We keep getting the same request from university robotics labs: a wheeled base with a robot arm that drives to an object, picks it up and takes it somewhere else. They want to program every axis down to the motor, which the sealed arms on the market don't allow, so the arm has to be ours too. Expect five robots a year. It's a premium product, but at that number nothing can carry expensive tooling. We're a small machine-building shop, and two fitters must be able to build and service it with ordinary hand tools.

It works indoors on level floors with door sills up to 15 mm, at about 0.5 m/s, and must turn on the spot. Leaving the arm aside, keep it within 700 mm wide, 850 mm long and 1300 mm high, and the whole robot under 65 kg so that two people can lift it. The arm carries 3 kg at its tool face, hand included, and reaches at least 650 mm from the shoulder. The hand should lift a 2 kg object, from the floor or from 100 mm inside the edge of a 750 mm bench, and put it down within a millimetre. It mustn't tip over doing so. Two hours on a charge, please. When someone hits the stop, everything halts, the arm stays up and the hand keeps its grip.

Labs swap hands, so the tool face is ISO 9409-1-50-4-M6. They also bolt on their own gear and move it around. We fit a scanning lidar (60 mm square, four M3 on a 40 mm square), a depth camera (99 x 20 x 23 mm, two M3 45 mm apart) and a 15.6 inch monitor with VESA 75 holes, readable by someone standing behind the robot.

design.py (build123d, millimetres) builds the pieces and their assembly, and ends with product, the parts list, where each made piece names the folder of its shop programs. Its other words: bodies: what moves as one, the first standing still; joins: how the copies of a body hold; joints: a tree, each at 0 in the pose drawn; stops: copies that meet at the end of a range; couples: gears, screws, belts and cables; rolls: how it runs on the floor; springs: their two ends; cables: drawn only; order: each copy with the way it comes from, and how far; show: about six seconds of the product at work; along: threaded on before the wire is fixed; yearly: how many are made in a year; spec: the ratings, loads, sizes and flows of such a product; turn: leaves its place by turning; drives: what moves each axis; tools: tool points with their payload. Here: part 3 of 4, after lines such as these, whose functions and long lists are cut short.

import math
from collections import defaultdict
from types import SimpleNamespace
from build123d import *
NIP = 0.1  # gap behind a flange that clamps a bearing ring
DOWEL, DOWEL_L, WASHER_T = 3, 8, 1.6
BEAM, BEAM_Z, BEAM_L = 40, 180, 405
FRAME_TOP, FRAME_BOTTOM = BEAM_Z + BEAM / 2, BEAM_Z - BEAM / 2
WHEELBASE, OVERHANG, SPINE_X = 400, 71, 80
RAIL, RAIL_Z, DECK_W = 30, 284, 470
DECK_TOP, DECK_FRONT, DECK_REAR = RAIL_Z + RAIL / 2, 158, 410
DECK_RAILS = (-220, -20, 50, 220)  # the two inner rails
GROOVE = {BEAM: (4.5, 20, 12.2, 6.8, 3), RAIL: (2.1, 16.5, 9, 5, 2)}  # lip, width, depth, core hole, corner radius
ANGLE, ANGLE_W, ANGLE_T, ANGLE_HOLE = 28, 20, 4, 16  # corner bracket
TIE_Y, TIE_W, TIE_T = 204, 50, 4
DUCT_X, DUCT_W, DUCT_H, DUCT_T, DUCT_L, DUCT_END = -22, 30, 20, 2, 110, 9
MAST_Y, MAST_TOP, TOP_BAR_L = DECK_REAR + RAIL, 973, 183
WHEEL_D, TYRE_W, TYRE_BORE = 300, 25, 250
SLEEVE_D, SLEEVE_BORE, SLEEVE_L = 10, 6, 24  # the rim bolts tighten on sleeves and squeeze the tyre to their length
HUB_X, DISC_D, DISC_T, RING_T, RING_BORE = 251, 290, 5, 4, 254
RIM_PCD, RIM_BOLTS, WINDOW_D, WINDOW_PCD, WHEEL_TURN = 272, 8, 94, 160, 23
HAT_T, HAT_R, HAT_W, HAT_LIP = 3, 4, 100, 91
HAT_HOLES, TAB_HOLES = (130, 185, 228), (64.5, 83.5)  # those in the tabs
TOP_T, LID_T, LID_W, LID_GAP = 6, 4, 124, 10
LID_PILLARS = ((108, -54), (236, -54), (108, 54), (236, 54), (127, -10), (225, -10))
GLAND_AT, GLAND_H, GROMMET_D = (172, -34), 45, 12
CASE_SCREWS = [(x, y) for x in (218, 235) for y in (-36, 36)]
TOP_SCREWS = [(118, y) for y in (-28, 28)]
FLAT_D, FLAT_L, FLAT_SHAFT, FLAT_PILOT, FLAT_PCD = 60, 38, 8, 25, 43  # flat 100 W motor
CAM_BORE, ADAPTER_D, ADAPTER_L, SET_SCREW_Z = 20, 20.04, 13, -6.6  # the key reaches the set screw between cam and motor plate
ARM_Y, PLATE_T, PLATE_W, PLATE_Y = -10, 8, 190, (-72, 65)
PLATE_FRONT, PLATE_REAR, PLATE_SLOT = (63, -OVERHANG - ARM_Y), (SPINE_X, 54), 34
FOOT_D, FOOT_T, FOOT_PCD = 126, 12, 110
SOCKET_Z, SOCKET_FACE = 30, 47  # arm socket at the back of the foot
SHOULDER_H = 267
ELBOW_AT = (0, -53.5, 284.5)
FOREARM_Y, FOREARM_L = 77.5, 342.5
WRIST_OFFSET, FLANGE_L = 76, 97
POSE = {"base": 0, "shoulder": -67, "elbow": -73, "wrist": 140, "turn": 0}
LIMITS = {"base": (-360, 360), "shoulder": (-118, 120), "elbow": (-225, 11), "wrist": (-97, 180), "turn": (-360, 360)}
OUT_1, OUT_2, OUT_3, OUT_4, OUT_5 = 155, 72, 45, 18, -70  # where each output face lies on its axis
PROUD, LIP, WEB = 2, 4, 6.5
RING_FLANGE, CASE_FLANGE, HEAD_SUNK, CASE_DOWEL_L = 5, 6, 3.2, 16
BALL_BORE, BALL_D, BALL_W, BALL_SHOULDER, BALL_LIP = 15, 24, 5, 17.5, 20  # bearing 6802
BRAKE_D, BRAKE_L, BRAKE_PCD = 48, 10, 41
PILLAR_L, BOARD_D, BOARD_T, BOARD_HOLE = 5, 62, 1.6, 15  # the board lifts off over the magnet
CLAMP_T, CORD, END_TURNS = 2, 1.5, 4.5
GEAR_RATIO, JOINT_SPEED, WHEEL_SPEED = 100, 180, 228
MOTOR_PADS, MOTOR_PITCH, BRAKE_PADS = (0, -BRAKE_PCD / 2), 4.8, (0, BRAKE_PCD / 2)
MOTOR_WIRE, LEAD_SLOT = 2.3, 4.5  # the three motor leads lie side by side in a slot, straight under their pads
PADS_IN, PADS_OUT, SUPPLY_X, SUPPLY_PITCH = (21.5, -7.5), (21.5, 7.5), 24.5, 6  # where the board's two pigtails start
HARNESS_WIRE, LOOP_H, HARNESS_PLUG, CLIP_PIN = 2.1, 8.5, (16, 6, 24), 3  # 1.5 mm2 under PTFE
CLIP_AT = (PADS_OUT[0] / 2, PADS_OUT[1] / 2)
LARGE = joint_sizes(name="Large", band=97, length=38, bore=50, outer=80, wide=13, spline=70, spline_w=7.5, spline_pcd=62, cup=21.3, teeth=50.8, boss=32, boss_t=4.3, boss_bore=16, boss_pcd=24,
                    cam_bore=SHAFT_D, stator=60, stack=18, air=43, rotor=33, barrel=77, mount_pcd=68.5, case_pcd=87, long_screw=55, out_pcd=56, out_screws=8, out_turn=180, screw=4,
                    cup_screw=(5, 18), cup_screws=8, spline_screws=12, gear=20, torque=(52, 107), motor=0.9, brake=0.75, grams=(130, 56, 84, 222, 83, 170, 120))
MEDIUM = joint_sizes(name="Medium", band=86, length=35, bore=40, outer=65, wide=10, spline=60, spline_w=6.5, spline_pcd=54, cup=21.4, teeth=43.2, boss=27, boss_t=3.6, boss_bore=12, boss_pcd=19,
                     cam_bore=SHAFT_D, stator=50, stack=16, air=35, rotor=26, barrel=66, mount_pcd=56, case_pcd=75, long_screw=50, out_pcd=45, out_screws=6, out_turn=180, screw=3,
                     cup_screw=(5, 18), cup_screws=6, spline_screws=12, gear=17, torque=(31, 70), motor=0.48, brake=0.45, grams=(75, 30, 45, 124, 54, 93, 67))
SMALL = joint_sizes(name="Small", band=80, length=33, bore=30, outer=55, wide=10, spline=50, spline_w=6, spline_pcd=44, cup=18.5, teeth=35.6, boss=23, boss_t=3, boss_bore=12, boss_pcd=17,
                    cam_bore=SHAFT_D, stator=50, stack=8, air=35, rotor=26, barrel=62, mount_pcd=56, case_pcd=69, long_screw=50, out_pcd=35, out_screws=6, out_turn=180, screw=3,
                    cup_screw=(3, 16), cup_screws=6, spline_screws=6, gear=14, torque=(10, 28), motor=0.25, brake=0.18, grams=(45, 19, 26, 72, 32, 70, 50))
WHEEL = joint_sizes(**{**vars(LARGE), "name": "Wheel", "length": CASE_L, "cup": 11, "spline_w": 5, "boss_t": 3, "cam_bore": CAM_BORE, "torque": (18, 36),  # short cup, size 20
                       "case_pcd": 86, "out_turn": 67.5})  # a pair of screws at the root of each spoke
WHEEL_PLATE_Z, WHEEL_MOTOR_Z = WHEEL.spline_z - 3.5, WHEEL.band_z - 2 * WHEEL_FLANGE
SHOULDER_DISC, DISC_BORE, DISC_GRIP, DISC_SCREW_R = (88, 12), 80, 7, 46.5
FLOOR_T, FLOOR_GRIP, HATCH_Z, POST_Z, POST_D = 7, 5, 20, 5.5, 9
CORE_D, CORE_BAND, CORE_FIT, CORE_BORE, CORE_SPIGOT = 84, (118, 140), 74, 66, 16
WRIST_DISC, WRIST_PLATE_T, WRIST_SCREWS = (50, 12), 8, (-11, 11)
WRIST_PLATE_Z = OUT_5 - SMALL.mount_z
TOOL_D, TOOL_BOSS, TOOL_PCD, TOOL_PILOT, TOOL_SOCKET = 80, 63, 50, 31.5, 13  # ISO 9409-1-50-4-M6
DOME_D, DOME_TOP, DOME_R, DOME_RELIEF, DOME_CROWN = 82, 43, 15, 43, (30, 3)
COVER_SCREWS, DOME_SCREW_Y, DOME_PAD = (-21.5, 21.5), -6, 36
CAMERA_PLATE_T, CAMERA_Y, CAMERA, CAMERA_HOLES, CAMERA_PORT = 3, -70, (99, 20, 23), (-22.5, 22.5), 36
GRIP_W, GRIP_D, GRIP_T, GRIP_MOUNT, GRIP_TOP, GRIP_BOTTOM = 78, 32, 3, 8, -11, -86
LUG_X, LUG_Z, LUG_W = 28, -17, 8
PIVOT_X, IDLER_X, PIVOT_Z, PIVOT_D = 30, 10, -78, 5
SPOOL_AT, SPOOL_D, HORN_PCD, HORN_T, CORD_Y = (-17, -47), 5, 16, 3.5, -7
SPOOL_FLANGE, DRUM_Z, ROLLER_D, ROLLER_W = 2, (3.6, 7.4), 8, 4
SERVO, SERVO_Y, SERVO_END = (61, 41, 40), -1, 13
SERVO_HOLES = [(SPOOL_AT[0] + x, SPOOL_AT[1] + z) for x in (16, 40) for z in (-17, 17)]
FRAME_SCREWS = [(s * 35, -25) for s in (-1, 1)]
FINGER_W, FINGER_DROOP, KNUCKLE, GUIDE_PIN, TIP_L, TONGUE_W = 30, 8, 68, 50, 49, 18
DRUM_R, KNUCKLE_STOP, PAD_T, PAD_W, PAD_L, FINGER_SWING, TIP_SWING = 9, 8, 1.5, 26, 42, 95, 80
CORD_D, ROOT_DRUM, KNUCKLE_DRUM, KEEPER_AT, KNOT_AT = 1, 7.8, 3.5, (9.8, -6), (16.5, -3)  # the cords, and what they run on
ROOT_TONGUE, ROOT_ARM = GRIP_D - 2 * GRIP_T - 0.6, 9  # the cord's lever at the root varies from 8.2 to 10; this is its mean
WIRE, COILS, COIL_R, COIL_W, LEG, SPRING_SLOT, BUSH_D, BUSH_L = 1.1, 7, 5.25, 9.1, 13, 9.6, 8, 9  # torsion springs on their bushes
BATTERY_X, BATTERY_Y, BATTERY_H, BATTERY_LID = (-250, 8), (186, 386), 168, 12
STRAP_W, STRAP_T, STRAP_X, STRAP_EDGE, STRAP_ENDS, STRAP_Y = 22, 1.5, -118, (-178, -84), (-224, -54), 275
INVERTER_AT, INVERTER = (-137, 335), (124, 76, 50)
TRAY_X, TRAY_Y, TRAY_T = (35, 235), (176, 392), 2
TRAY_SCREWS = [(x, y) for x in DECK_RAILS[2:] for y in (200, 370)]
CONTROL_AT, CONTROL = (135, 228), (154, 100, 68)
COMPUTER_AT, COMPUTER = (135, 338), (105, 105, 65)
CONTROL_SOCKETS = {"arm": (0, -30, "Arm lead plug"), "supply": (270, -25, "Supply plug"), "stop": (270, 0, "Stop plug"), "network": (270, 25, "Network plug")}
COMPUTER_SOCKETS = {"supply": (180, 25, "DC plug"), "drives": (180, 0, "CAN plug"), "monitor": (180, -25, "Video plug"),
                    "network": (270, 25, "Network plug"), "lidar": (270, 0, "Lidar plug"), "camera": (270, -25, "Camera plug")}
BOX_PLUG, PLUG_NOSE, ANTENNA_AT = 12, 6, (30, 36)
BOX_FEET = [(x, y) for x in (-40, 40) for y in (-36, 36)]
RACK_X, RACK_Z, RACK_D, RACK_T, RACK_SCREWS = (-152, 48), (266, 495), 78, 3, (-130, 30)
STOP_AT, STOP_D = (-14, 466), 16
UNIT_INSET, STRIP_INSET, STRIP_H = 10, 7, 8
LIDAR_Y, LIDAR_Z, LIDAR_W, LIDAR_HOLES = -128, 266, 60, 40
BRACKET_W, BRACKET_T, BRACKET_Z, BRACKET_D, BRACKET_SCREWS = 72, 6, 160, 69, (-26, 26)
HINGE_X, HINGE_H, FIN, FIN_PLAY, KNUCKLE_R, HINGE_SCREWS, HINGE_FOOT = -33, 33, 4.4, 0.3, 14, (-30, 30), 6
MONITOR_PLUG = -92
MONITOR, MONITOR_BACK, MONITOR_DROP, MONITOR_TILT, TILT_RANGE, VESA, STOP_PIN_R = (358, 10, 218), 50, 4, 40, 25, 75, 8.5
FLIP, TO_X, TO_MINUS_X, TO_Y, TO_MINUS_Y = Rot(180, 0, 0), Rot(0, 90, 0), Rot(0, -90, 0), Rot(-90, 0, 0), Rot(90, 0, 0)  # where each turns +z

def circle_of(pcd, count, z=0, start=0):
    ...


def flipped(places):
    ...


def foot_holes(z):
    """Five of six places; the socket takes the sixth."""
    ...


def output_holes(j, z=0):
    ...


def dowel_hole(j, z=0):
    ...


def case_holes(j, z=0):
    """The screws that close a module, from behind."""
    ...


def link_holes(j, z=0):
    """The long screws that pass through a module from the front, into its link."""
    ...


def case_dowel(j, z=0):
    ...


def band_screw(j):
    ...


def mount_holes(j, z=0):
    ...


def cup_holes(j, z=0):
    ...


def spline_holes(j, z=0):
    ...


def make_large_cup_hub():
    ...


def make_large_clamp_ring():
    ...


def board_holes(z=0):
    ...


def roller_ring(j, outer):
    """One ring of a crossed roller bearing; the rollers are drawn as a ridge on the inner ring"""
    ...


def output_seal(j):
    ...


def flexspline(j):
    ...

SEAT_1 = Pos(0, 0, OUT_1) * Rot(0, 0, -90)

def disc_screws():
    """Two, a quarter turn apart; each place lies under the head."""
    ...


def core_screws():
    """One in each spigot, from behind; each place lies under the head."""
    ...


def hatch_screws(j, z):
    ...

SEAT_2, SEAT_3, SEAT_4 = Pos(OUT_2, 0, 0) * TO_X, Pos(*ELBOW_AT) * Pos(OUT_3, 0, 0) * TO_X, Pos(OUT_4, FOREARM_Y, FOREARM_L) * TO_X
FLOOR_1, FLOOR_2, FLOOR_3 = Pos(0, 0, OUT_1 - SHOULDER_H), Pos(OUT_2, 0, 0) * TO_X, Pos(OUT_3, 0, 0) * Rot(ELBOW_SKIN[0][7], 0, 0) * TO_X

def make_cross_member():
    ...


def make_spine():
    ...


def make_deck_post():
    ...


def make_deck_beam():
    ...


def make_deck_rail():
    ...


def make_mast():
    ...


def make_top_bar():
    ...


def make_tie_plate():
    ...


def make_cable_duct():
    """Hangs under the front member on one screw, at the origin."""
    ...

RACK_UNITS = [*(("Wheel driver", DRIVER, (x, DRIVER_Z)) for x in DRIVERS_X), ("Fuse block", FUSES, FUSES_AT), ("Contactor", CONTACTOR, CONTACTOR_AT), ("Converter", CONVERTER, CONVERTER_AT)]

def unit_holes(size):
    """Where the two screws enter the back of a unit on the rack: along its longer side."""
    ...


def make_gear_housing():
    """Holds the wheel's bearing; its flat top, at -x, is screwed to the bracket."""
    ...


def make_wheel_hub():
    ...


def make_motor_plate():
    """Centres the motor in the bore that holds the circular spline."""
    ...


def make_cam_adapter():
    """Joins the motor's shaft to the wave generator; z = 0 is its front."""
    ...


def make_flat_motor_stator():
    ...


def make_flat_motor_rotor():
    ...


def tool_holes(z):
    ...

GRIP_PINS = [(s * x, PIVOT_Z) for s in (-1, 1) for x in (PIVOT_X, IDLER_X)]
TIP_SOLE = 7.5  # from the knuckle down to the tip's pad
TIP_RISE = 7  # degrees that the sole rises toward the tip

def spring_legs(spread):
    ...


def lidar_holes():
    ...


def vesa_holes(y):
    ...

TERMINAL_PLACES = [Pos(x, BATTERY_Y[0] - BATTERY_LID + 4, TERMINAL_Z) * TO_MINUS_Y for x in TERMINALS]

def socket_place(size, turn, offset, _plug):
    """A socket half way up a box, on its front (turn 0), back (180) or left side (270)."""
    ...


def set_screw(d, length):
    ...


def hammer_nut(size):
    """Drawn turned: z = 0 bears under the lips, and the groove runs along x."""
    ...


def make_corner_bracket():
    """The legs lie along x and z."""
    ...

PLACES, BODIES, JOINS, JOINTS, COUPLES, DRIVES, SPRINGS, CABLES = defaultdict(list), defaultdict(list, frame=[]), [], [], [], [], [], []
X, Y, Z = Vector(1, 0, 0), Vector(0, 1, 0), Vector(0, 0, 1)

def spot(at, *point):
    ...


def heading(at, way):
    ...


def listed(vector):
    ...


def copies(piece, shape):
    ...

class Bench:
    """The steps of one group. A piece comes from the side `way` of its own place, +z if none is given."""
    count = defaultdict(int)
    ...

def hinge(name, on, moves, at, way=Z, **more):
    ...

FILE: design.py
def gear_output(bench, j, at, out, moving, flange):
    """Bearing, output flange and flexspline go into the housing that lies on the bench."""
    size = "Large" if j is WHEEL else j.name
    rings = bench.put_unit([(f"{size} bearing outer ring", None), (f"{size} bearing inner ring", moving)], at * Pos(0, 0, j.bearing_z), -Z, 50)
    front = Bench("output", moving)
    hub = front.put(flange, out)
    JOINS.append([front.put("Dowel 3x8", out * dowel_hole(j, -DOWEL_L / 2)[0], travel=12), hub, "press"])
    front.put(f"{size} seal", out * Pos(0, 0, -3.9), travel=12)
    if j is not WHEEL:
        tube = front.put(f"{j.name} cable tube", out)
        JOINS.append([tube, hub, "press"])
    bench.put_group(front, at)
    JOINS.append([rings[1], hub, "press"])
    bench.put(f"{size} cup hub", out, -Z, body=moving)
    cup = bench.put(f"{j.name} flexspline", out * Pos(0, 0, j.cup_z), -Z, body=moving)
    clamp = j.cup_z - j.boss_t - CLAMP_T
    bench.put(f"{size} clamp ring", out * Pos(0, 0, clamp), -Z, body=moving)
    bench.screws(*j.cup_screw, [out * place for place in flipped(cup_holes(j, clamp))], moving)
    if j is not WHEEL:
        JOINS.append([bench.put("Tube seal", out * Pos(0, 0, j.spline_z + j.spline_w), -Z, body=moving), tube, "press"])
    return cup


def gear_ring(bench, j, at):
    """The circular spline goes over the cup while that is still round."""
    ring = Bench("spline", bench.body)
    held = ring.put(f"{j.name} spline ring", at)
    if j is not WHEEL:
        JOINS.append([ring.put(f"Dowel 3x{CASE_DOWEL_L}", at * case_dowel(j, j.band_z - NIP - CASE_DOWEL_L)[0], -Z, 20), held, "press"])
    ring.put(f"{j.name} circular spline", at * Pos(0, 0, j.spline_z), -Z, 30)
    ring.screws(3, 10 if j is WHEEL else 12, [at * place for place in flipped(spline_holes(j, j.spline_z))])
    bench.put_group(ring, at, -Z)


def drive(name, at, on, moves, cam, cup, motor, rated, peak, speed, brake, way=Z, **more):
    hinge(name, on, moves, at, way, **more)
    hinge(f"{name} rotor", on, f"{name} rotor", at, way)
    COUPLES.append({"follows": f"{name} rotor", "drive": name, "ratio": -GEAR_RATIO, "between": [cam, cup], "unit": True})
    DRIVES.append({"joint": name, "by": motor, "rated": rated, "peak": peak, "speed": speed, "brake": brake})


def joint_module(name, j, at, out, on, moves, plate=None):
    """A whole joint with its board and pigtails, built and tried on the bench. `at` is its place on the link before, `out` on the link after."""
    spin = f"{name} rotor"
    module, motor, rotor = Bench("joint", on), Bench("motor", on), Bench("rotor", spin)
    module.put(f"{j.name} housing", at)
    for place in band_screw(j):
        module.put("Band screw", at * place * Pos(0, 0, -0.1), travel=10)
    cup = gear_output(module, j, at, out, moves, f"{j.name} output flange")
    gear_ring(module, j, at)

    ball = [("Rotor bearing outer ring", on), ("Rotor bearing inner ring", spin)]
    shaft = rotor.put(f"{j.name} rotor shaft", at)
    magnets = rotor.put(f"{j.name} motor rotor", at * Pos(0, 0, j.stack_z), -Z, 60)
    front = rotor.put_unit(ball, at * Pos(0, 0, j.front_z), travel=25)
    carrier = motor.put(f"{j.name} motor carrier", at)
    stator = motor.put(f"{j.name} motor stator", at * Pos(0, 0, j.stack_z), -Z, 40)
    motor.put("Wave washer", at * Pos(0, 0, j.front_z + BALL_W), -Z, 45)
    motor.put_group(rotor, at, -Z, 60)
    cap = motor.put(f"{j.name} end cap", at * Pos(0, 0, j.mount_z), -Z, 40)
    if plate:
        motor.put("Wrist plate", plate, travel=40)
    motor.screws(3, 16 if plate else 10, [at * place for place in flipped(mount_holes(j, j.mount_z - WRIST_PLATE_T * bool(plate)))])
    rear = motor.put_unit(ball, at * Pos(0, 0, j.rear_z), -Z, 40)
    cam = motor.put(f"{j.name} wave generator", at * Pos(0, 0, j.spline_z), travel=50, body=spin)
    module.put_group(motor, at, -Z)  # the shaft is turned as its cam enters the cup; only then does the brake go on
    module.screws(3, 16, [at * place for place in flipped(case_holes(j, j.seat_z + HEAD_SUNK))])
    brake = module.put_unit([(f"{j.name} brake body", None), (f"{j.name} brake disc", spin)], at * Pos(0, 0, j.brake_z), -Z, 25)
    module.screws(3, 12, [at * place for place in flipped(circle_of(BRAKE_PCD, 3, j.brake_z + 3))])
    encoder = module.put("Code disc", at * Pos(0, 0, j.board_z + 1), -Z, 20, spin)
    ring = module.put("Encoder magnet", out * Pos(0, 0, j.magnet_z), -Z, 15, moves)
    module.put_all("Board pillar", [at * place for place in flipped(circle_of(BRAKE_PCD, 3, j.brake_z, 60))], travel=20)
    face = at * Pos(0, 0, j.board_z) * FLIP
    board = module.put("Joint board", face, travel=20)
    module.screws(3, 5, [face * place for place in board_holes(BOARD_T)])
    clip = module.put("Lead clip", face * Pos(*CLIP_AT, BOARD_T) * Rot(0, 0, math.degrees(math.atan2(CLIP_AT[1], CLIP_AT[0]))), travel=10)
    JOINS.extend([*([part, shaft, "glue"] for part in (magnets, encoder, brake[1])), *([part, shaft, "press"] for part in (front[1], rear[1], cam)), [stator, carrier, "glue"], [rear[0], cap, "press"],
                  [ring, f"{j.name} cable tube-{len(PLACES[j.name + ' cable tube'])}", "glue"], [clip, board, "snap"]])
    drive(name, at, on, moves, cam, cup, [stator, magnets], *j.torque, JOINT_SPEED, True, range=[limit - POSE[name] for limit in LIMITS[name]])
    for k in (-1, 0, 1):
        lead(MOTOR_WIRE, "black rubber", along(on, at, *((k * MOTOR_PITCH, -MOTOR_PADS[1], z) for z in (j.stack_z - END_TURNS, j.board_z))))
    lead(1.5, "black rubber", along(on, at, *((0, -BRAKE_PADS[1], z) for z in (j.brake_z, j.board_z))))
    return module


def arm_joint(arm, name, j, at, out, on, moves):
    """The module goes into the mouth of its link, board first, and long screws hold it from the front."""
    arm.put_group(joint_module(name, j, at, out, on, moves), at, travel=90)
    arm.screws(3, j.long_screw, [at * place for place in link_holes(j, -PROUD - HEAD_SUNK)], on)


def on_output(arm, j, out, grip, length, body, free=30):
    arm.screws(j.screw, length, [out * place for place in output_holes(j, grip)], body, free=free)


def by_path(arm, piece, at, body, frame, *legs):
    """A piece that is brought round corners; the legs lead from its place to the open air."""
    arm.steps.append({"put": [arm.copy(piece, at, body)], "path": [listed(heading(frame, leg)) for leg in legs]})


def close_hatch(arm, name, j, link, floor, body):
    by_path(arm, "Harness plug", PLUG_PLACES[body], body, link * floor, (PLUG_UP, 0, 0), (0, 0, 60))
    arm.put(f"{name} cover", link, X, 70, body)
    arm.screws(3, 8, [link * floor * place for place in hatch_screws(j, POST_Z + 3)], body, free=55)


def rounded(corners, radius):
    """(body, point, direction) along a line through these (body, point), its corners as round as they can be up to the radius."""
    ways = [(b[1] - a[1]).normalized() for a, b in zip(corners, corners[1:])]
    halves = [0, *(math.radians(u.get_angle(v)) / 2 for u, v in zip(ways, ways[1:])), 0]
    room = [((b[1] - a[1]).length - 0.5) / max(math.tan(h) + math.tan(k), 1e-6) for a, b, h, k in zip(corners, corners[1:], halves, halves[1:])]
    points = [(*corners[0], ways[0])]
    for (body, at), u, v, half, before, after in zip(corners[1:], ways, ways[1:], halves[1:], room, room[1:]):
        r = min(radius, before, after)
        if half < 0.01:
            points.append((body, at, u))
        else:
            points += [(body, at - u * r * math.tan(half), u), (body, at + (v - u).normalized() * r * (1 / math.cos(half) - 1), (u + v).normalized()), (body, at + v * r * math.tan(half), v)]
    return [*points, (*corners[-1], ways[-1])]


def lead(d, finish, corners, radius=None, aside=None):
    """A cable; `aside` sets it off from the line, so that two can lie side by side."""
    through, off = [], aside
    for body, at, way in rounded(corners, radius or 4 * d):
        if aside:
            off = (off - way * off.dot(way)).normalized() * aside.length
        through.append([body, listed(at + off if aside else at), listed(way)])
    CABLES.append({"d": d, "finish": finish, "through": through})


def along(body, at, *points):
    return [(body, spot(at, *point)) for point in points]


def on_frame(*points):
    return [("frame", Vector(point)) for point in points]


# Chassis
robot = Bench("robot", "frame")
SIDES, AXLES = (-1, 1), (0, WHEELBASE)
BEAMS_Y = (-OVERHANG, WHEELBASE + OVERHANG)
robot.put("Cross member", Pos(-BEAM_L / 2, BEAMS_Y[0], BEAM_Z) * TO_X)
robot.put_all("Spine", [Pos(s * SPINE_X, BEAMS_Y[0] + BEAM / 2, BEAM_Z) * TO_Y for s in SIDES])
robot.put("Cross member", Pos(-BEAM_L / 2, BEAMS_Y[1], BEAM_Z) * TO_X, Y)
for s in SIDES:
    for y, way in zip(BEAMS_Y, (1, -1)):
        robot.corner(Location(Plane((s * (SPINE_X - BEAM / 2), y + way * BEAM / 2, BEAM_Z), (-s, 0, 0), (0, way, 0))), (BEAM, BEAM))
ALONG_Y = Rot(0, 0, 90)
robot.bolt_on("Tie plate", Pos(0, TIE_Y, FRAME_TOP), BEAM, [Pos(s * SPINE_X, TIE_Y, FRAME_TOP) * ALONG_Y for s in SIDES], TIE_T, 12)
robot.bolt_on("Cable duct", Pos(DUCT_X, -OVERHANG, FRAME_BOTTOM), BEAM, [Pos(DUCT_X, -OVERHANG, FRAME_BOTTOM) * FLIP], DUCT_T, 10, -Z)

# Deck and mast
for y in (DECK_FRONT, DECK_REAR):
    robot.put_all("Deck post", [Pos(s * SPINE_X, y, FRAME_TOP) for s in SIDES])
    for s in SIDES:
        robot.corner(Pos(s * SPINE_X, y - RAIL / 2, FRAME_TOP) * Rot(0, 0, -90), (BEAM, RAIL))
deck = Bench("deck", "frame")
deck.put("Deck beam", Location(Plane((-DECK_W / 2, DECK_FRONT, RAIL_Z), -Y, X)))
deck.put_all("Deck rail", [Pos(x, DECK_FRONT + RAIL / 2, RAIL_Z) * TO_Y for x in DECK_RAILS])
deck.put("Deck beam", Location(Plane((-DECK_W / 2, DECK_REAR, RAIL_Z), Y, X)), X)
END_SEAT = RAIL / 2 - GROOVE[RAIL][2]
for y, way in ((DECK_FRONT - END_SEAT, TO_MINUS_Y), (DECK_REAR + END_SEAT, TO_Y)):
    deck.screws(6, 35, [Pos(x, y, RAIL_Z) * way for x in DECK_RAILS])
robot.put_group(deck, Location())
for y in (DECK_FRONT, DECK_REAR):
    for s in SIDES:
        robot.corner(Location(Plane((s * (SPINE_X + RAIL / 2), y, RAIL_Z - RAIL / 2), (s, 0, 0), -Z)), (RAIL, RAIL))
robot.put("Mast", Pos(SPINE_X, MAST_Y, FRAME_TOP), Y)
robot.corner(Pos(SPINE_X, MAST_Y + RAIL / 2, FRAME_TOP) * ALONG_Y, (BEAM, RAIL), crossed=True)
robot.corner(Pos(SPINE_X, MAST_Y - RAIL / 2, DECK_TOP) * Rot(0, 0, -90), (RAIL, RAIL), (RAIL / 2, ANGLE_HOLE + 1), True)
robot.put("Top bar", Pos(SPINE_X + RAIL / 2, MAST_Y, MAST_TOP + RAIL / 2) * TO_MINUS_X, X)
robot.screws(6, 35, [Pos(SPINE_X, MAST_Y, MAST_TOP + RAIL / 2 + END_SEAT)])
robot.corner(Location(Plane((SPINE_X - RAIL / 2, MAST_Y, MAST_TOP), -X, -Z)), (RAIL, RAIL))

# Wheel drives
WHEELS = []

for y, end in zip(AXLES, ("front", "rear")):
    for s, side in zip(SIDES, ("left", "right")):
        name, spin = f"{end} {side} wheel", f"{end} {side} wheel rotor"
        seat = Pos(0, y, FRAME_TOP) * Rot(0, 0, 90 - 90 * s)
        at = seat * Pos(HUB_X, 0, WHEEL_D / 2 - FRAME_TOP) * TO_X
        out, nose = at * Rot(0, 0, s * WHEEL_TURN), at * Pos(0, 0, WHEEL.spline_z + WHEEL.spline_w)
        unit, motor, coupling, wheel = Bench("wheel drive", "frame"), Bench("wheel motor", "frame"), Bench("cam", spin), Bench("wheel", name)
        unit.put("Gear housing", at)
        cup = gear_output(unit, WHEEL, at, out, name, "Wheel hub")
        gear_ring(unit, WHEEL, at)
        adapter = coupling.put("Cam adapter", nose)
        cam = coupling.put("Wheel wave generator", at * Pos(0, 0, WHEEL.spline_z), travel=30)  # pressed home on the press, away from the motor
        JOINS.append([cam, adapter, "press"])
        flat = motor.put_unit([("Wheel motor stator", None), ("Wheel motor rotor", spin)], at * Pos(0, 0, WHEEL_MOTOR_Z))
        motor.put("Motor plate", at, travel=30)
        motor.screws(4, 8, [at * place for place in circle_of(FLAT_PCD, 3, WHEEL_PLATE_Z - 4.2)])
        motor.put_group(coupling, at, travel=20)
        motor.put("Set screw", nose * Pos(FLAT_SHAFT / 2 - 0.5 + 6, 0, SET_SCREW_Z) * TO_X, travel=40, body=spin)
        unit.put_group(motor, at, -Z, 40)  # the rotor is turned as the cam enters the cup
        unit.screws(3, 12, [at * place for place in flipped(case_holes(WHEEL, WHEEL_MOTOR_Z))])
        unit.put("Drive bracket", seat, travel=60)

        def flat_plate(z, thickness):  # turned over on the left side
            return Pos(0, y, FRAME_TOP + z + thickness * (s < 0)) * Rot(0, 90 - 90 * s, 0)

        def on_plate(points, z):
            return [Pos(s * u, y + v, FRAME_TOP + z) for u, v in points]

        unit.put("Drive top plate", flat_plate(0, TOP_T), Z * s, 20)
        unit.screws(5, 20, on_plate(CASE_SCREWS, TOP_T))
        unit.screws(5, 8, flipped(on_plate(TOP_SCREWS, -HAT_T)))
        unit.put("Grommet", on_plate([GLAND_AT], TOP_T)[0], travel=16)
        unit.put_all("Lid pillar", on_plate(LID_PILLARS, TOP_T), travel=15)
        unit.put("Drive lid", flat_plate(TOP_T + LID_GAP, LID_T), Z * s, 20)
        unit.screws(4, 10, on_plate(LID_PILLARS, TOP_T + LID_GAP + LID_T), kind="Button screw")
        unit.put("Lead fitting", on_plate([GLAND_AT], TOP_T + LID_GAP + LID_T)[0], travel=12)
        outer = -1 if y == 0 else 1
        bolts = [Pos(s * x, y + outer * OVERHANG, FRAME_BOTTOM) * FLIP for x in HAT_HOLES[:2]] + [Pos(s * SPINE_X, y - outer * v, FRAME_BOTTOM) * FLIP * ALONG_Y for v in TAB_HOLES]
        robot.hammer_nuts(BEAM, bolts)
        robot.put_group(unit, seat, X, 160)
        robot.screws(6, 12, [place * Pos(0, 0, HAT_T) for place in bolts])

        wheel.put("Wheel disc", out)
        tyre = wheel.put("Tyre", out * Pos(0, 0, DISC_T + (SLEEVE_L - TYRE_W) / 2), travel=20)
        wheel.put_all("Tyre sleeve", [out * place for place in circle_of(RIM_PCD, RIM_BOLTS, DISC_T)], travel=30)
        wheel.put("Rim ring", out * Pos(0, 0, DISC_T + SLEEVE_L), travel=20)
        wheel.screws(5, 40, [out * place for place in circle_of(RIM_PCD, RIM_BOLTS, DISC_T + SLEEVE_L + RING_T)])
        wheel.put_all("Lock nut M5", [out * place for place in flipped(circle_of(RIM_PCD, RIM_BOLTS))], travel=12)
        robot.put_group(wheel, out, travel=30)
        on_output(robot, WHEEL, out, DISC_T, 10, name)
        drive(name, at, "frame", name, cam, cup, flat, *WHEEL.torque, WHEEL_SPEED, False, Z * s)
        WHEELS.append([name, tyre])

# Rack, tray and battery
RACK_BACK = DECK_REAR + RAIL / 2 + RACK_T
rack, tray = Bench("rack", "frame"), Bench("tray", "frame")
rack.put("Driver rack", Pos(0, RACK_BACK - RACK_T, 0))
for piece, size, (x, z) in RACK_UNITS:
    rack.put(piece, Pos(x, RACK_BACK, z) * TO_Y)
    rack.screws(4, 8, [Pos(x + u, RACK_BACK - RACK_T, z + v) * TO_MINUS_Y for u, v in unit_holes(size)], kind="Button screw")
STOP = Pos(*STOP_AT, RACK_Z[1])
rack.put_unit([("Stop button body", None), ("Stop button head", None)], STOP, travel=40)
rack.put("Stop button nut", STOP * Pos(0, 0, -RACK_T) * FLIP, travel=30)
bolts = [Pos(x, RACK_BACK - RACK_T, RAIL_Z) * TO_Y for x in RACK_SCREWS]
robot.hammer_nuts(RAIL, bolts)
robot.put_group(rack, Location(), Y)
robot.screws(6, 10, [at * Pos(0, 0, RACK_T) for at in bolts], kind="Button screw")
CONTROL_BOX, COMPUTER_BOX = (Pos(*at, DECK_TOP + TRAY_T) for at in (CONTROL_AT, COMPUTER_AT))
tray.put("Deck tray", Pos(0, 0, DECK_TOP))
for piece, at in (("Arm control box", CONTROL_BOX), ("Computer", COMPUTER_BOX)):
    tray.step([tray.copy(piece, at), *([tray.copy("Antenna", at * Pos(*ANTENNA_AT, COMPUTER[2]))] if piece == "Computer" else [])], at, Z, 20)
    tray.screws(4, 8, [at * Pos(x, y, -TRAY_T) * FLIP for x, y in BOX_FEET], kind="Button screw")
bolts = [Pos(x, y, DECK_TOP) * ALONG_Y for x, y in TRAY_SCREWS]
robot.hammer_nuts(RAIL, bolts)
robot.put_group(tray, Location())
robot.screws(6, 10, [at * Pos(0, 0, TRAY_T) for at in bolts], kind="Button screw")
for box, size, sockets in ((CONTROL_BOX, CONTROL, CONTROL_SOCKETS), (COMPUTER_BOX, COMPUTER, COMPUTER_SOCKETS)):
    for socket in sockets.values():
        robot.put(socket[2], box * socket_place(size, *socket), travel=10)
CAPS = [Pos(0, 0, DECK_TOP) * at for at in TERMINAL_PLACES]
battery = robot.step([robot.copy("Battery", Pos(0, 0, DECK_TOP)), robot.copy("Battery lug", Pos(0, 0, DECK_TOP)), robot.copy("Battery minus cap", CAPS[1])], Location(), -X, 280)[0]
robot.put("Terminal fuse", CAPS[0], travel=20)
bolts = [Pos(STRAP_X, y, DECK_TOP) for y in (DECK_FRONT, DECK_REAR)]
robot.hammer_nuts(RAIL, bolts)
JOINS.append([robot.copy("Battery strap", Pos(0, 0, DECK_TOP)), battery, "tie"])
robot.steps.append({"put": ["Battery strap-1"], "in_place": "tied"})
robot.put_all("Washer M6", [at * Pos(0, 0, STRAP_T) for at in bolts], travel=10)
robot.screws(6, 10, [at * Pos(0, 0, STRAP_T + WASHER_T) for at in bolts], kind="Button screw")
INVERTER_BOX = Pos(*INVERTER_AT, DECK_TOP + BATTERY_H)
POSTS = [INVERTER_BOX * Pos(-INVERTER[0] / 2 - 2, 0, z) * TO_MINUS_X for z in (38, 16)]
inverter = robot.step([robot.copy("Inverter case", INVERTER_BOX), *(robot.copy("Inverter end", INVERTER_BOX * Pos(x, 0, 0)) for x in (-INVERTER[0] / 2 - 2, INVERTER[0] / 2)),
                       robot.copy("Inverter plus post", POSTS[0]), robot.copy("Inverter minus post", POSTS[1])], Location(), Z, 40)[0]
JOINS.append([inverter, battery, "glue"])  # self-adhesive hook-and-loop pads, which come apart

# Monitor
HINGE = Pos(HINGE_X, MAST_Y, MAST_TOP + RAIL + HINGE_H)
SCREEN, FOOT = HINGE * Rot(MONITOR_TILT, 0, 0), HINGE * Pos(0, 0, -HINGE_H)
MONITOR_JACK = SCREEN * Pos(-MONITOR[0] / 2, MONITOR_BACK + MONITOR[1] / 2, MONITOR_PLUG) * TO_X
screen = Bench("screen", "monitor")
hinge_foot = robot.bolt_on("Hinge foot", FOOT, RAIL, [FOOT * Pos(x, 0, 0) for x in HINGE_SCREWS], HINGE_FOOT, 16, washers=True)
screen.step([screen.copy("Monitor", SCREEN), screen.copy("Monitor plug", MONITOR_JACK)], SCREEN, Y, 0)
vesa = screen.put("Monitor plate", SCREEN, -Y, 20)
screen.screws(4, 10, [SCREEN * at for at in vesa_holes(MONITOR_BACK - 5)])
robot.put_group(screen, SCREEN, Y, 60)
stop_pin = robot.put("Spring pin 3x40", HINGE * Pos(-20, 0, -STOP_PIN_R) * TO_X, travel=50)
CHEEKS = [HINGE * way * Pos(0, 0, 4.5 * FIN) for way in (TO_MINUS_X, TO_X)]
robot.put("Washer M5", CHEEKS[0], travel=10)
robot.screws(5, 50, [CHEEKS[0] * Pos(0, 0, 1)])
robot.put("Washer M5", CHEEKS[1], travel=15)
robot.put("Lock nut M5", CHEEKS[1] * Pos(0, 0, 1), travel=20)
JOINS.append([stop_pin, hinge_foot, "press"])
hinge("monitor tilt", "frame", "monitor", HINGE, X, range=[-TILT_RANGE, TILT_RANGE], holds_by=[vesa, hinge_foot])  # the bolt draws the fins together
STOPS = [{"joint": "monitor tilt", "at": s * TILT_RANGE, "between": [vesa, stop_pin]} for s in SIDES]

BASE = Pos(0, ARM_Y, FRAME_TOP + PLATE_T)
LINK_1 = BASE * Rot(0, 0, POSE["base"]) * Pos(0, 0, SHOULDER_H)
LINK_2 = LINK_1 * Rot(POSE["shoulder"], 0, 0)
LINK_3 = LINK_2 * Pos(*ELBOW_AT) * Rot(POSE["elbow"] + 180, 0, 0)
LINK_4 = LINK_3 * Pos(0, FOREARM_Y, FOREARM_L) * Rot(POSE["wrist"] - 180, 0, 0)
TOOL = LINK_4 * Pos(0, -WRIST_OFFSET, -FLANGE_L) * Rot(0, 0, POSE["turn"])
J1, J2, J3, J4 = BASE * SEAT_1, LINK_1 * SEAT_2, LINK_2 * SEAT_3, LINK_3 * SEAT_4
J5 = LINK_4 * Pos(0, -WRIST_OFFSET, OUT_5) * FLIP * Rot(0, 0, -90)
DISC_1, DISC_4, FLANGE = LINK_1 * FLOOR_1, LINK_4 * Pos(OUT_4, 0, 0) * TO_X * ALONG_Y, TOOL * Pos(0, 0, FLANGE_L + OUT_5) * FLIP * Rot(0, 0, -90)
FOREARM, WRIST = LINK_3 * Pos(0, FOREARM_Y, 0), LINK_4 * Pos(0, -WRIST_OFFSET, 0)
SOCKET = BASE * Pos(0, SOCKET_FACE, SOCKET_Z) * TO_Y

# Each joint's onward pigtail meets the next one's incoming pigtail in a plug, which lies in foam in the link between them. The slack to mate it outside is left out
PLUG_UP = 32
PLUG_PLACES = {"frame": BASE * Pos(-4, 4, SOCKET_Z - 4) * TO_MINUS_Y, "link 1": LINK_1 * Pos(-22, 0, -72) * TO_MINUS_X * ALONG_Y, "link 2": LINK_2 * FLOOR_2 * Pos(-PLUG_UP, 0, 28) * TO_MINUS_X * ALONG_Y,
               "link 3": LINK_3 * FLOOR_3 * Pos(-PLUG_UP, 0, 28) * TO_MINUS_X * ALONG_Y, "link 4": LINK_4 * Location(Plane((48, -21, 6), (0, 1, 1), (-4, -20, 20)))}

arm = Bench("arm", "frame")
arm.put("Arm foot", BASE)
arm.put("Arm socket", SOCKET, travel=20)
arm_joint(arm, "base", LARGE, J1, DISC_1, "frame", "link 1")
by_path(arm, "Harness plug", PLUG_PLACES["frame"], "frame", BASE, (0, 0, -50))

disc = arm.put("Shoulder disc", DISC_1, travel=20, body="link 1")
on_output(arm, LARGE, DISC_1, DISC_GRIP, 12, "link 1")
JOINS.append([arm.put("Shoulder link", LINK_1, travel=20, body="link 1"), disc, "glue"])
for at in disc_screws():
    arm.screws(4, 8, [DISC_1 * at], "link 1", "Button screw")
by_path(arm, "Harness plug", PLUG_PLACES["link 1"], "link 1", LINK_1, (0, 0, 72), (100, 0, 0))
arm_joint(arm, "shoulder", LARGE, J2, LINK_2 * FLOOR_2, "link 1", "link 2")

arm.put("Upper arm link", LINK_2, X, 20, "link 2")
on_output(arm, LARGE, LINK_2 * FLOOR_2, FLOOR_GRIP, 10, "link 2", 60)
arm_joint(arm, "elbow", MEDIUM, J3, LINK_3 * FLOOR_3, "link 2", "link 3")
close_hatch(arm, "Upper arm", LARGE, LINK_2, FLOOR_2, "link 2")

forearm = Bench("forearm", "link 3")
core = forearm.put("Forearm core", FOREARM)
JOINS.extend([forearm.put(piece, LINK_3, way, 25), core, "glue"] for piece, way in (("Elbow link", -Z), ("Forearm link", Z)))
forearm.screws(3, 6, [FOREARM * at for at in core_screws()], kind="Button screw")
arm.put_group(forearm, LINK_3, X, 20)
on_output(arm, MEDIUM, LINK_3 * FLOOR_3, FLOOR_GRIP, 10, "link 3", 60)
arm_joint(arm, "wrist", SMALL, J4, DISC_4, "link 3", "link 4")
close_hatch(arm, "Elbow", MEDIUM, LINK_3, FLOOR_3, "link 3")

wrist = Bench("wrist", "link 4")
wrist.put("Wrist disc", DISC_4)
wrist.put_group(joint_module("turn", SMALL, J5, FLANGE, "link 4", "hand", WRIST * Pos(0, 0, WRIST_PLATE_Z)), WRIST, X, 60)
wrist.screws(3, 12, [DISC_4 * Pos(x, WRIST_PLATE_Z + WRIST_PLATE_T / 2, 4) * FLIP for x in WRIST_SCREWS])
flange = wrist.put("Tool flange", FLANGE, travel=20, body="hand")
on_output(wrist, SMALL, FLANGE, 15, 20, "hand")
TOOL_JACK = FLANGE * Pos(0, TOOL_D / 2 - 1, TOOL_SOCKET) * TO_Y * ALONG_Y * ALONG_Y
wrist.put("Tool connector", TOOL_JACK, travel=15, body="hand")
wrist.put("Wrist dome", WRIST, travel=90)
wrist.screws(3, 8, [WRIST * Pos(DOME_D / 2 - 2.5, DOME_SCREW_Y, WRIST_PLATE_Z + WRIST_PLATE_T / 2) * TO_X], kind="Button screw")
arm.put_group(wrist, DISC_4, travel=70)
on_output(arm, SMALL, DISC_4, 5, 10, "link 4")
by_path(arm, "Harness plug", PLUG_PLACES["link 4"], "link 4", LINK_4, (40, 0, 0))
arm.put("Wrist cover", LINK_4, X, 50, "link 4")
arm.put_all("Screw M3x10", [LINK_4 * Pos(OUT_4 + WRIST_DISC[1] + 3, 0, z) * TO_X for z in COVER_SCREWS], travel=45, body="link 4")
for piece, at, seat, body in (("Shoulder tie", J2 * Pos(0, 0, -16) * Rot(0, 0, -75), "Large housing-2", "link 1"), ("Elbow tie", J3 * Pos(0, 0, -18) * Rot(0, 0, -68), "Medium housing-1", "link 2"),
                              ("Forearm tie", FOREARM * Pos(0, 0, CORE_BAND[0] + 7) * Rot(0, 0, 180), core, "link 3")):
    JOINS.append([arm.copy(piece, at, body), seat, "tie"])
    arm.steps.append({"put": [f"{piece}-1"], "in_place": "tied"})

PLATE = BASE * Pos(0, 0, -PLATE_T)
bolts = [PLATE * Pos(s * x, y) * turn for s in SIDES for (x, y), turn in ((PLATE_FRONT, Location()), (PLATE_REAR, ALONG_Y))]
robot.hammer_nuts(BEAM, bolts)
robot.put("Arm plate", PLATE, travel=30)
robot.put_all("Washer M6", [at * Pos(0, 0, PLATE_T) for at in bolts], travel=10)
robot.screws(6, 20, [at * Pos(0, 0, PLATE_T + WASHER_T) for at in bolts])
robot.put_group(arm, BASE, travel=900)
for at in foot_holes(FOOT_T - 6):
    robot.steps.append({"put": [robot.copy("Screw M5x12", BASE * at)], "path": [[0, 0, 120], listed(heading(at, X * 400))]})
robot.put("Arm plug", SOCKET * Pos(0, 0, 14), travel=15)

# Gripper and camera
gripper, adapter = Bench("gripper", "hand"), Bench("adapter", "hand")
mount = adapter.put("Gripper mount", TOOL)
JOINS.append([adapter.put("Dowel 6x16", TOOL * circle_of(TOOL_PCD, 1, GRIP_TOP + 1, 90)[0], travel=20), mount, "press"])
adapter.put("Camera plate", TOOL * Pos(0, 0, -CAMERA_PLATE_T), travel=20)
robot.put_group(adapter, TOOL, -Z, 20)
robot.screws(6, 16, [TOOL * at for at in flipped(tool_holes(GRIP_TOP + 3.5))], "hand", "Button screw")


def across(x, y, z):
    """A place on the gripper, with +z toward its front."""
    return TOOL * Pos(x, y, z) * TO_MINUS_Y


SERVO_FACE, INSIDE = across(SPOOL_AT[0], SERVO_Y, SPOOL_AT[1]), GRIP_D / 2 - GRIP_T
gripper.put("Gripper frame", TOOL)
servo = gripper.put_unit([("Servo case", None), ("Servo horn", "spool")], SERVO_FACE, -Z, 30)
gripper.screws(2.5, 8, [across(x, SERVO_Y - 3, z) for x, z in SERVO_HOLES], kind="Button screw")
spool = gripper.put("Cord spool", SERVO_FACE * Pos(0, 0, HORN_T), travel=20, body="spool")
gripper.screws(2.5, 5, [SERVO_FACE * at for at in circle_of(HORN_PCD, 4, HORN_T + SPOOL_FLANGE)], "spool", "Button screw")
for s in SIDES:
    gripper.put("Cord roller", across(s * IDLER_X, CORD_Y + ROLLER_W / 2, PIVOT_Z), X * s, 35)
back = gripper.put("Gripper back plate", across(0, GRIP_D / 2, 0), -Z, 40)
gripper.put_all("Shell screw", [across(x, GRIP_D / 2, z) * FLIP for x, z in FRAME_SCREWS], travel=20)
SPOOL_ARM = (SPOOL_D + CORD_D) / 2
hinge("grip", "hand", "spool", SERVO_FACE, range=[0, FINGER_SWING * ROOT_ARM / SPOOL_ARM])  # round a thick object it turns on, to curl the tips
DRIVES.append({"joint": "grip", "by": servo, "rated": 1.5, "peak": 6, "speed": 360, "brake": False})
# At the rated 1.5 N m each cord has 250 N, and 210 N after rollers and pins: 48 N at a root pad, 18 N at a tip pad. The servo counts turns, and its torque is limited to 2.5 N m.
for s, side in zip(SIDES, ("left", "right")):
    link, tip = f"{side} finger", f"{side} tip"
    root = TOOL * Rot(0, 0, 90 - 90 * s) * Pos(PIVOT_X, 0, PIVOT_Z) * Rot(0, FINGER_DROOP, 0)
    knuckle, finger = root * Pos(KNUCKLE, 0, 0), Bench("finger", link)
    first = finger.put("Finger root", root)
    springs = [finger.step([finger.copy(piece, at, body), finger.copy("Spring bush", at * Pos(0, -BUSH_L / 2, 0) * TO_Y, body)], at, way, 25)[0]
               for piece, at, way, body in (("Root spring", root, -X, "hand"), ("Knuckle spring", knuckle, X, link))]
    second = finger.put("Finger tip", knuckle, X, 30, tip)
    pins = [finger.put("Dowel 5x30", at * Pos(0, -FINGER_W / 2, 0) * TO_Y, travel=35, body=body) for at, body in ((knuckle, tip), (root * Pos(GUIDE_PIN, 0, -2.5), link))]
    keeper = finger.put("Dowel 3x24", root * Pos(KEEPER_AT[0], -12, KEEPER_AT[1]) * TO_Y, travel=35)
    pads = [finger.put("Finger pad", at * FLIP, travel=10, body=body) for at, body in ((root * Pos(36, 0, -DRUM_R), link), (knuckle * Pos(0, 0, -TIP_SOLE) * Rot(0, -TIP_RISE, 0) * Pos(28.5, 0, 0), tip))]
    JOINS.extend([[pins[0], second, "press"], [pins[1], first, "press"], [keeper, first, "press"], [pads[0], first, "glue"], [pads[1], second, "glue"]])
    gripper.put_group(finger, TOOL, -Z, 30)
    hinge(link, "hand", link, root, Y, range=[0, FINGER_SWING])
    hinge(tip, link, tip, knuckle, Y, range=[0, TIP_SWING], holds_by="load")  # the same cord curls the tip once the root link has met the work
    STOPS += [{"joint": link, "at": 0, "between": [first, "Gripper frame-1"]}, {"joint": tip, "at": 0, "between": [second, first]}]
    COUPLES.append({"follows": link, "drive": "grip", "ratio": SPOOL_ARM / ROOT_ARM, "cable": True})
    for spring, at, spread, bodies in zip(springs, (root, knuckle), (90 + FINGER_DROOP, 180), (("hand", link), (link, tip))):
        ends = [listed(spot(at * leg, LEG, 0, 0)) for leg in spring_legs(spread)]
        SPRINGS.append({"copy": spring, "from": [bodies[0], ends[1]], "to": [bodies[1], ends[0]]})
    y = s * CORD_Y
    drum, wrap = SERVO_Y - HORN_T - sum(DRUM_Z) / 2 + s * CORD_D / 2, (ROLLER_D + CORD_D) / 2 + 0.1
    lead(CORD_D, "white fabric", along("spool", TOOL * Pos(SPOOL_AT[0], drum, SPOOL_AT[1]), (SPOOL_ARM, 0, 0))
         + along("hand", TOOL, (SPOOL_AT[0] + SPOOL_ARM + 1, drum, SPOOL_AT[1] - 6), (s * (IDLER_X - wrap), CORD_Y, PIVOT_Z + 5), (s * (IDLER_X - wrap), CORD_Y, PIVOT_Z - wrap), (s * 20, CORD_Y, PIVOT_Z - 6))
         + along(link, root, (2.5, y, -ROOT_DRUM - 1.1), (KEEPER_AT[0] - 1, y, KEEPER_AT[1] + 2.2), (GUIDE_PIN, y, 0.7), (KNUCKLE - 1, y, -KNUCKLE_DRUM - 0.6)) + along(tip, knuckle, (6.5, y, KNOT_AT[1]), (KNOT_AT[0], y, KNOT_AT[1])))
pins = gripper.put_all("Dowel 5x32", [across(x, GRIP_D / 2, z) for x, z in GRIP_PINS])
front = gripper.put("Gripper front plate", across(0, -INSIDE, 0), travel=15)
ball = gripper.put_unit([("Spool bearing outer ring", None), ("Spool bearing inner ring", "spool")], across(SPOOL_AT[0], -INSIDE, SPOOL_AT[1]), travel=12)
JOINS.extend([*([pin, plate, "press"] for pin in pins for plate in (front, back)), [ball[0], front, "press"], [ball[1], spool, "press"]])
robot.put_group(gripper, TOOL, -Z, 25)
robot.screws(3, 8, [across(s * LUG_X, -GRIP_D / 2, LUG_Z) for s in SIDES], "hand", "Button screw")
robot.screws(3, 8, [across(s * LUG_X, GRIP_D / 2, LUG_Z) * FLIP for s in SIDES], "hand", "Button screw")
EYE = TOOL * Pos(0, CAMERA_Y, -CAMERA_PLATE_T)
robot.put("Depth camera", EYE, -Z, 20, "hand")
robot.screws(3, 6, [EYE * Pos(x, 0, CAMERA_PLATE_T) for x in CAMERA_HOLES], "hand", "Button screw")

# Lidar
LIDAR, NOSE = Pos(0, LIDAR_Y, LIDAR_Z), Pos(0, -OVERHANG - BEAM / 2, 0)
robot.bolt_on("Lidar bracket", NOSE, BEAM, [NOSE * Pos(x, 0, BEAM_Z) * TO_MINUS_Y for x in BRACKET_SCREWS], BRACKET_T, 16, -Y, washers=True)
robot.put_unit([(f"Lidar {part}", None) for part in ("base", "body", "ring", "cap")], LIDAR, travel=20)
robot.screws(3, 10, [LIDAR * at * Pos(0, 0, -BRACKET_T) * FLIP for at in lidar_holes()])

# Supply rails. The battery gives 24 V through the fuses on its plus terminal: 80 A to the isolator and fuse block (16 mm2, red and black), and 10 A to the inverter.
#   Arm, 24 V, 8 A running: fuse block (15 A) > control box > M12 L socket > a 1.5 mm2 pair from board to board through the hollow shafts, with an XT30 plug (15 A, 30 A peak) in each link.
#     The control box slows moves of several axes so that the arm draws 500 W (21 A) at most, for a second; its brake chopper, on the arm's side of the safety relay, takes what the motors give back.
#     Each joint board drives its motor (10 A running, 20 A for a second at low speed) and its friction brake (0.3 A), and reads the output's magnet and the rotor's code disc.
#     It keeps the output's turn count in FRAM; without power the brake holds the joint, so the count stays true.
#   Tool, 24 V: a 3 A fuse in the control box, ahead of the safety relay > a wire of its own, twisted with the RS-485 pair, past all five boards > tool connector > gripper servo.
# The stop doesn't cut it, so the hand keeps its grip
#   Wheels, 24 V: fuse block (30 A) > contactor and back (4 mm2) > four fuses of 10 A > a lead of 2 x 1.5 mm2 to each driver (5 A, 10 A peak) > one blue lead each for windings, Hall sensors and encoder; CAN from the computer.
#   Logic, 12 V 8 A: fuse block (10 A) > converter > computer, which feeds lidar (12 V 0.7 A), monitor and camera (5 V) through their leads. There is no fan.
#   Stop, 24 V: fuse block (5 A) > both contacts of the button. The stop lead's four cores join them to the control box:
#     one contact > the box's release contact > back past the button > the quick-stop inputs of the wheel drivers, which brake at 1 m/s2 when either contact opens;
#     the other contact > the box's safety relay: the arm halts, its motor supply is cut, and the brakes close. That relay's delayed contact > contactor's coil, which drops a second later.
#     Drivers and control box also stop when the computer's heartbeat or its WLAN link fails.
# Leads other than the battery's, the contactor's and those inside the arm are sheathed, with both poles in one jacket.
# Chassis and battery right the robot with 99 N m about the front axle. Against tipping, the drivers' ramps are held to 1 m/s2 (21 N m),
# the base drives only with the hand within 450 mm of the arm's axis, and the shoulder's torque is held to 75 N m ahead of the front axle.
# Joint boards, control box and wheel drivers keep these limits locked, where a lab's code can't lift them; beyond 450 mm the control box opens its release contact.

def over_pads(body, at, j, pads):
    """From a pigtail's pads, straight up off the board."""
    return along(body, at, *((pads[0], -pads[1], j.board_z - BOARD_T - rise) for rise in (0, LOOP_H)))


def through_joint(body, at, j, after):
    """The onward pigtail goes through its clip and along the joint's axis; the length of the tube and of the lead beyond it takes the twist."""
    return over_pads(body, at, j, PADS_OUT) + along(body, at, (0, 0, j.board_z - BOARD_T - LOOP_H)) + along(after, at, (0, 0, -10))


def to_plug(body, reach=10):
    return along(body, PLUG_PLACES[body], (0, 0, -HARNESS_PLUG[2] / 2 - reach), (0, 0, -HARNESS_PLUG[2] / 2))


def from_plug(body, at, j, *way, reach=10):
    """The incoming pigtail, from the plug to the next board."""
    return along(body, PLUG_PLACES[body], (0, 0, HARNESS_PLUG[2] / 2), (0, 0, HARNESS_PLUG[2] / 2 + reach)) + [*way] + over_pads(body, at, j, PADS_IN)[::-1]


HARNESS = [
    along("frame", SOCKET, (0, 0, -7), (0, 0, -14)) + to_plug("frame", 7),
    from_plug("frame", J1, LARGE),
    through_joint("frame", J1, LARGE, "link 1") + to_plug("link 1"),
    from_plug("link 1", J2, LARGE, *along("link 1", LINK_1, (-42, 3, -48)), reach=8),
    through_joint("link 1", J2, LARGE, "link 2") + to_plug("link 2", 20),
    from_plug("link 2", J3, MEDIUM, *along("link 2", LINK_2, (95, 0, 112), (0, 0, 130), (-45, -28, 215), (-66, -46, 245))),
    through_joint("link 2", J3, MEDIUM, "link 3") + to_plug("link 3", 20),
    from_plug("link 3", J4, SMALL, *along("link 3", FOREARM, (62, -12, 76), (0, 0, 76), (0, 0, 170), (-60, 0, 240), (-80, 7.5, 295))),
    through_joint("link 3", J4, SMALL, "link 4") + along("link 4", J4, (0, 0, 10)) + to_plug("link 4"),
    from_plug("link 4", J5, SMALL),
    through_joint("link 4", J5, SMALL, "hand") + along("hand", FLANGE, (0, 0, TOOL_SOCKET), (0, TOOL_D / 2 - 8, TOOL_SOCKET))]
for corners in HARNESS:
    start = corners[1][1] - corners[0][1]
    side = start.cross(corners[2][1] - corners[1][1]).normalized() * 1.3
    for k, colour in enumerate(("red", "black", "grey")):  # plus (to the tool: its own), minus, and the twisted wires
        lead(HARNESS_WIRE, f"{colour} rubber", corners, 10.5, side.rotate(Axis((0, 0, 0), start), 120 * k))
lead(4, "black rubber", along("hand", TOOL, (48, 0, 2), (48, 16, -14), (30, 56, -22), (8, 62, -39), (8, SERVO_Y + SERVO[1], -39)))


def strip(piece, row, end=0, k=0):
    """A point on a rack unit's upper (1) or lower (-1) terminal strip: its left (-1) or right (1) end, or its face."""
    (wide, deep, high), (x, z) = [(size, at) for name, size, at in RACK_UNITS if name == piece][k]
    return Vector(x + end * (wide / 2 - 2), RACK_BACK + deep + STRIP_H / (2 if end else 1), z + row * (high / 2 - STRIP_INSET))


def plugged(box, size, socket, reach):
    at = box * socket_place(size, *socket)
    return along("frame", at, (0, 0, reach), (0, 0, BOX_PLUG))


def to_control(socket, reach=26):
    return plugged(CONTROL_BOX, CONTROL, CONTROL_SOCKETS[socket], reach)


def to_computer(socket, reach=26):
    return plugged(COMPUTER_BOX, COMPUTER, COMPUTER_SOCKETS[socket], reach)


GAP_X = (RACK_X[1] + SPINE_X - RAIL / 2) / 2  # cables pass between rack and mast
lead(7, "red rubber", on_frame(spot(CAPS[0], 9, 9, 5), (-150, 160, 468), (-84, 185, 482), (0, 225, 480), (GAP_X, 330, 455), (GAP_X, 466, 447), strip("Fuse block", -1, 1)))
lead(7, "black rubber", on_frame(spot(CAPS[1], 0, 13, 5), (-44, 166, 490), (10, 215, 490), (GAP_X, 330, 470), (GAP_X, 490, 470), (-20, 490, 470), strip("Fuse block", 1, 1)))
lead(3, "red rubber", on_frame(spot(CAPS[0], 0, 13, 5), (-196, 164, 476), (-215, 240, 478), (-228, 335, 505), spot(POSTS[0], 0, 0, 10)))
lead(3, "black rubber", on_frame(spot(CAPS[1], -9, 9, 5), (-100, 164, 474), (-190, 250, 474), (-228, 310, 476), (-228, 335, 483), spot(POSTS[1], 0, 0, 10)))
for x, end in ((22, 10), (29, -10)):
    start, stop = strip("Fuse block", 1) + X * x, strip("Contactor", 1) + X * end
    lead(4.4, "red rubber", on_frame(start, start + Y * (42 + end), Vector(stop.X, start.Y + 42 + end, stop.Z), stop))
for k, x in enumerate((-33, -11, 11, 33)):
    start, stop = strip("Fuse block", -1) + X * x, strip("Wheel driver", 1, 0, k) + Vector(0, -STRIP_H / 2, 5)
    lead(7, "black rubber", on_frame(start, Vector(start.X, stop.Y, start.Z), stop))
lead(6, "black rubber", on_frame(strip("Fuse block", 1) + X * 10, (-85, 545, 473), (-10, 545, 400), (-10, 500, 364), strip("Converter", 1) - X * 22))
lead(8.5, "black rubber", on_frame(strip("Fuse block", 1) - X * 4, (-99, 562, 473), (GAP_X, 562, 410), (GAP_X, 400, 400), (20, 330, 360)) + to_control("supply", 42))
lead(4, "black rubber", on_frame(strip("Converter", 1, 1), (GAP_X, 462, 364), (GAP_X, 416, 352), (110, 418, 352)) + to_computer("supply", 28))
STOP_TABS = spot(STOP, 0, 0, -30)
lead(2, "black rubber", on_frame(strip("Fuse block", 1) + X * 36, (-36, 474, 460), STOP_TABS - X * 6))
lead(2, "black rubber", on_frame(STOP_TABS + Y * 4, (-8, 482, 452), strip("Contactor", 1) + Vector(-16, -4, 5)))
lead(2, "black rubber", on_frame(STOP_TABS + Vector(-4, 5, 0), (-22, 484, 430), (-22, 515, 407.5), strip("Wheel driver", 1, 1, 3)))  # quick stop, from driver to driver
lead(3, "black rubber", on_frame(STOP_TABS + X * 4, (20, 450, 458), (GAP_X, 445, 438), (GAP_X, 380, 420), (20, 290, 350)) + to_control("stop", 38))
lead(4, "#2f6fb5 rubber", to_control("network", 28)[::-1] + to_computer("network", 46))
lead(3, "grey rubber", to_computer("drives", 23)[::-1] + on_frame((122, 413, 320), (100, 396, 318), (GAP_X, 396, 318), (GAP_X, 515, 316), strip("Wheel driver", -1, 1, 3)))

for k in range(3):
    lead(3, "grey rubber", on_frame(strip("Wheel driver", -1, 1, k), strip("Wheel driver", -1, -1, k + 1)))
    lead(2, "black rubber", on_frame(strip("Wheel driver", 1, 1, k), strip("Wheel driver", 1, -1, k + 1)))
for k, (s, y) in enumerate(((-1, 0), (-1, WHEELBASE), (1, WHEELBASE), (1, 0))):
    x, v, low = s * GLAND_AT[0], y + GLAND_AT[1], FRAME_TOP - 16
    end = strip("Wheel driver", -1, 0, k) - Vector(0, STRIP_H / 2, 5)
    run = ([(x, v, 280), (s * 178, -14, 297), (s * 194, 22, 299), (s * 206, 54, 282), (s * 204, 76, 254), (s * 188, 112, 238), (s * 150, 200, 240), (s * 150, 470, 240)] if y == 0
           else [(x, v, 290), (s * 132, v, 290), (s * 132, v + 4, 250), (s * 132, 490, 250)])
    lead(5.5, "#4a6fa5 rubber", on_frame((s * (HUB_X + WHEEL_MOTOR_Z - 9), y - 6, low), (x, v, low), *run, (end.X, end.Y, run[-1][2]), end), 19)
lead(8, "black rubber", along("frame", SOCKET, (0, 0, 54), (0, 0, 82)) + on_frame((40, 125, 300), (105, 135, 335)) + to_control("arm")[1:], 26)
lead(5, "black rubber", along("frame", LIDAR, (-20, LIDAR_W / 2 - 3, 24)) + on_frame((-24, -80, 292), (-52, -72, 312), (-15, -72, 338), (50, -66, 345), (115, -10, 342), (165, 22, 290), (125, 70, 250),
                                                                                    (28, 110, 300), (24, 200, 320)) + to_computer("lidar", 58), 40)
lead(5, "black rubber", along("monitor", MONITOR_JACK, (0, 0, -46), (0, 0, -85)) + on_frame((-335, 520, 900), (-280, 510, 780), (-110, 470, 610), (-60, 410, 520), (-40, 404, 400), (150, 416, 385))
     + to_computer("monitor", 38), 160)
# The camera's lead has a loose coil behind the hand and a loop behind the foot, each longer than a full turn of its joint takes up
COIL_AT, COIL_D = TOOL * Pos(42, 72, -38), 66
COIL = [Rot(0, 135 - 90 * k, 0) * Pos(COIL_D / math.sqrt(2), 1.5 * k, 0) for k in range(7)]
lead(4, "black rubber", along("hand", EYE, (CAMERA_PORT, CAMERA[1] / 2 - 2, -11.5), (CAMERA_PORT + 8, 32, -9), (62, 80, -14), (70, 128, -40)) + [("hand", (COIL_AT * at).position) for at in COIL]
     + along("link 4", LINK_4, (80, -20, -40), (76, -10, 22), (60, 70, 20))
     + along("link 3", FOREARM, (20, 60, 230), (10, 47, CORE_BAND[0] + 7), (0, 70, 30)) + along("link 2", LINK_2, (25, -50, 390), (25, 15, 310), (35, 70, 160), (25, 50, 70), (45, -25, 62))
     + along("link 1", LINK_1, (48, -12, 56), (110, -30, 88), (175, 10, 30), (165, 45, -55)) + on_frame((150, 95, 265), (75, 115, 265), (60, 70, 375), (30, 180, 400), (30, 300, 372)) + to_computer("camera", 52), 45)

TIE_AT, USB_AT = TOOL * Pos(42, 16, -270) * Rot(20, 0, 0) * Rot(0, 25, -30), Pos(-79, 100, 545) * Rot(0, 200, 0)
lead(4, "black rubber", along("hand", TOOL, (8, SERVO_Y + SERVO[1], -55), (10, 58, -50), (60, 30, -30), (86, 16, -58), (64, 16, -150), (42, 16, -225)) + along("hand", TIE_AT, (-8, 0, 5.5)), 60)
lead(4, "black rubber", along("link 3", FOREARM, (-48, 0, CORE_BAND[0] + 7)) + [("link 3", Vector(at)) for at in ((-62, 150, 770), (-56, 104, 720), (-42, 100, 668))] + along("link 3", USB_AT, (0, 0, -55), (0, 0, -32)), 80)
robot.put("Lead tie", TIE_AT, X, 30, "hand")
robot.put("USB plug", USB_AT, -Y, 30, "link 3")

if __name__ == "__main__":
    assembly = Compound(children=[
        *copies("Cross member", make_cross_member()),  # Cross member
        *copies("Spine", make_spine()),  # Spine
        *copies("Hammer nut 40", hammer_nut(BEAM)),  # Hammer nut 40
        *copies("Corner bracket", make_corner_bracket()),  # Corner bracket
        *copies("Tie plate", make_tie_plate()),  # Tie plate
        *copies("Cable duct", make_cable_duct()),  # Cable duct
        *copies("Deck post", make_deck_post()),  # Deck post
        *copies("Hammer nut 30", hammer_nut(RAIL)),  # Hammer nut 30
        *copies("Deck beam", make_deck_beam()),  # Deck beam
        *copies("Deck rail", make_deck_rail()),  # Deck rail
        *copies("Mast", make_mast()),  # Mast
        *copies("Top bar", make_top_bar()),  # Top bar
        *copies("Gear housing", make_gear_housing()),  # Gear housing
        *copies("Large bearing outer ring", roller_ring(LARGE, True)),  # Large bearing outer ring
        *copies("Large bearing inner ring", roller_ring(LARGE, False)),  # Large bearing inner ring
        *copies("Wheel hub", make_wheel_hub()),  # Wheel hub
        *copies("Large seal", output_seal(LARGE)),  # Large seal
        *copies("Large cup hub", make_large_cup_hub()),  # Large cup hub
        *copies("Wheel flexspline", flexspline(WHEEL)),  # Wheel flexspline
        *copies("Large clamp ring", make_large_clamp_ring()),  # Large clamp ring
        *copies("Wheel motor stator", make_flat_motor_stator()),  # Wheel motor stator
        *copies("Wheel motor rotor", make_flat_motor_rotor()),  # Wheel motor rotor
        *copies("Cam adapter", make_cam_adapter()),  # Cam adapter
        *copies("Set screw", set_screw(3, 6)),  # Set screw
        *copies("Motor plate", make_motor_plate()),  # Motor plate
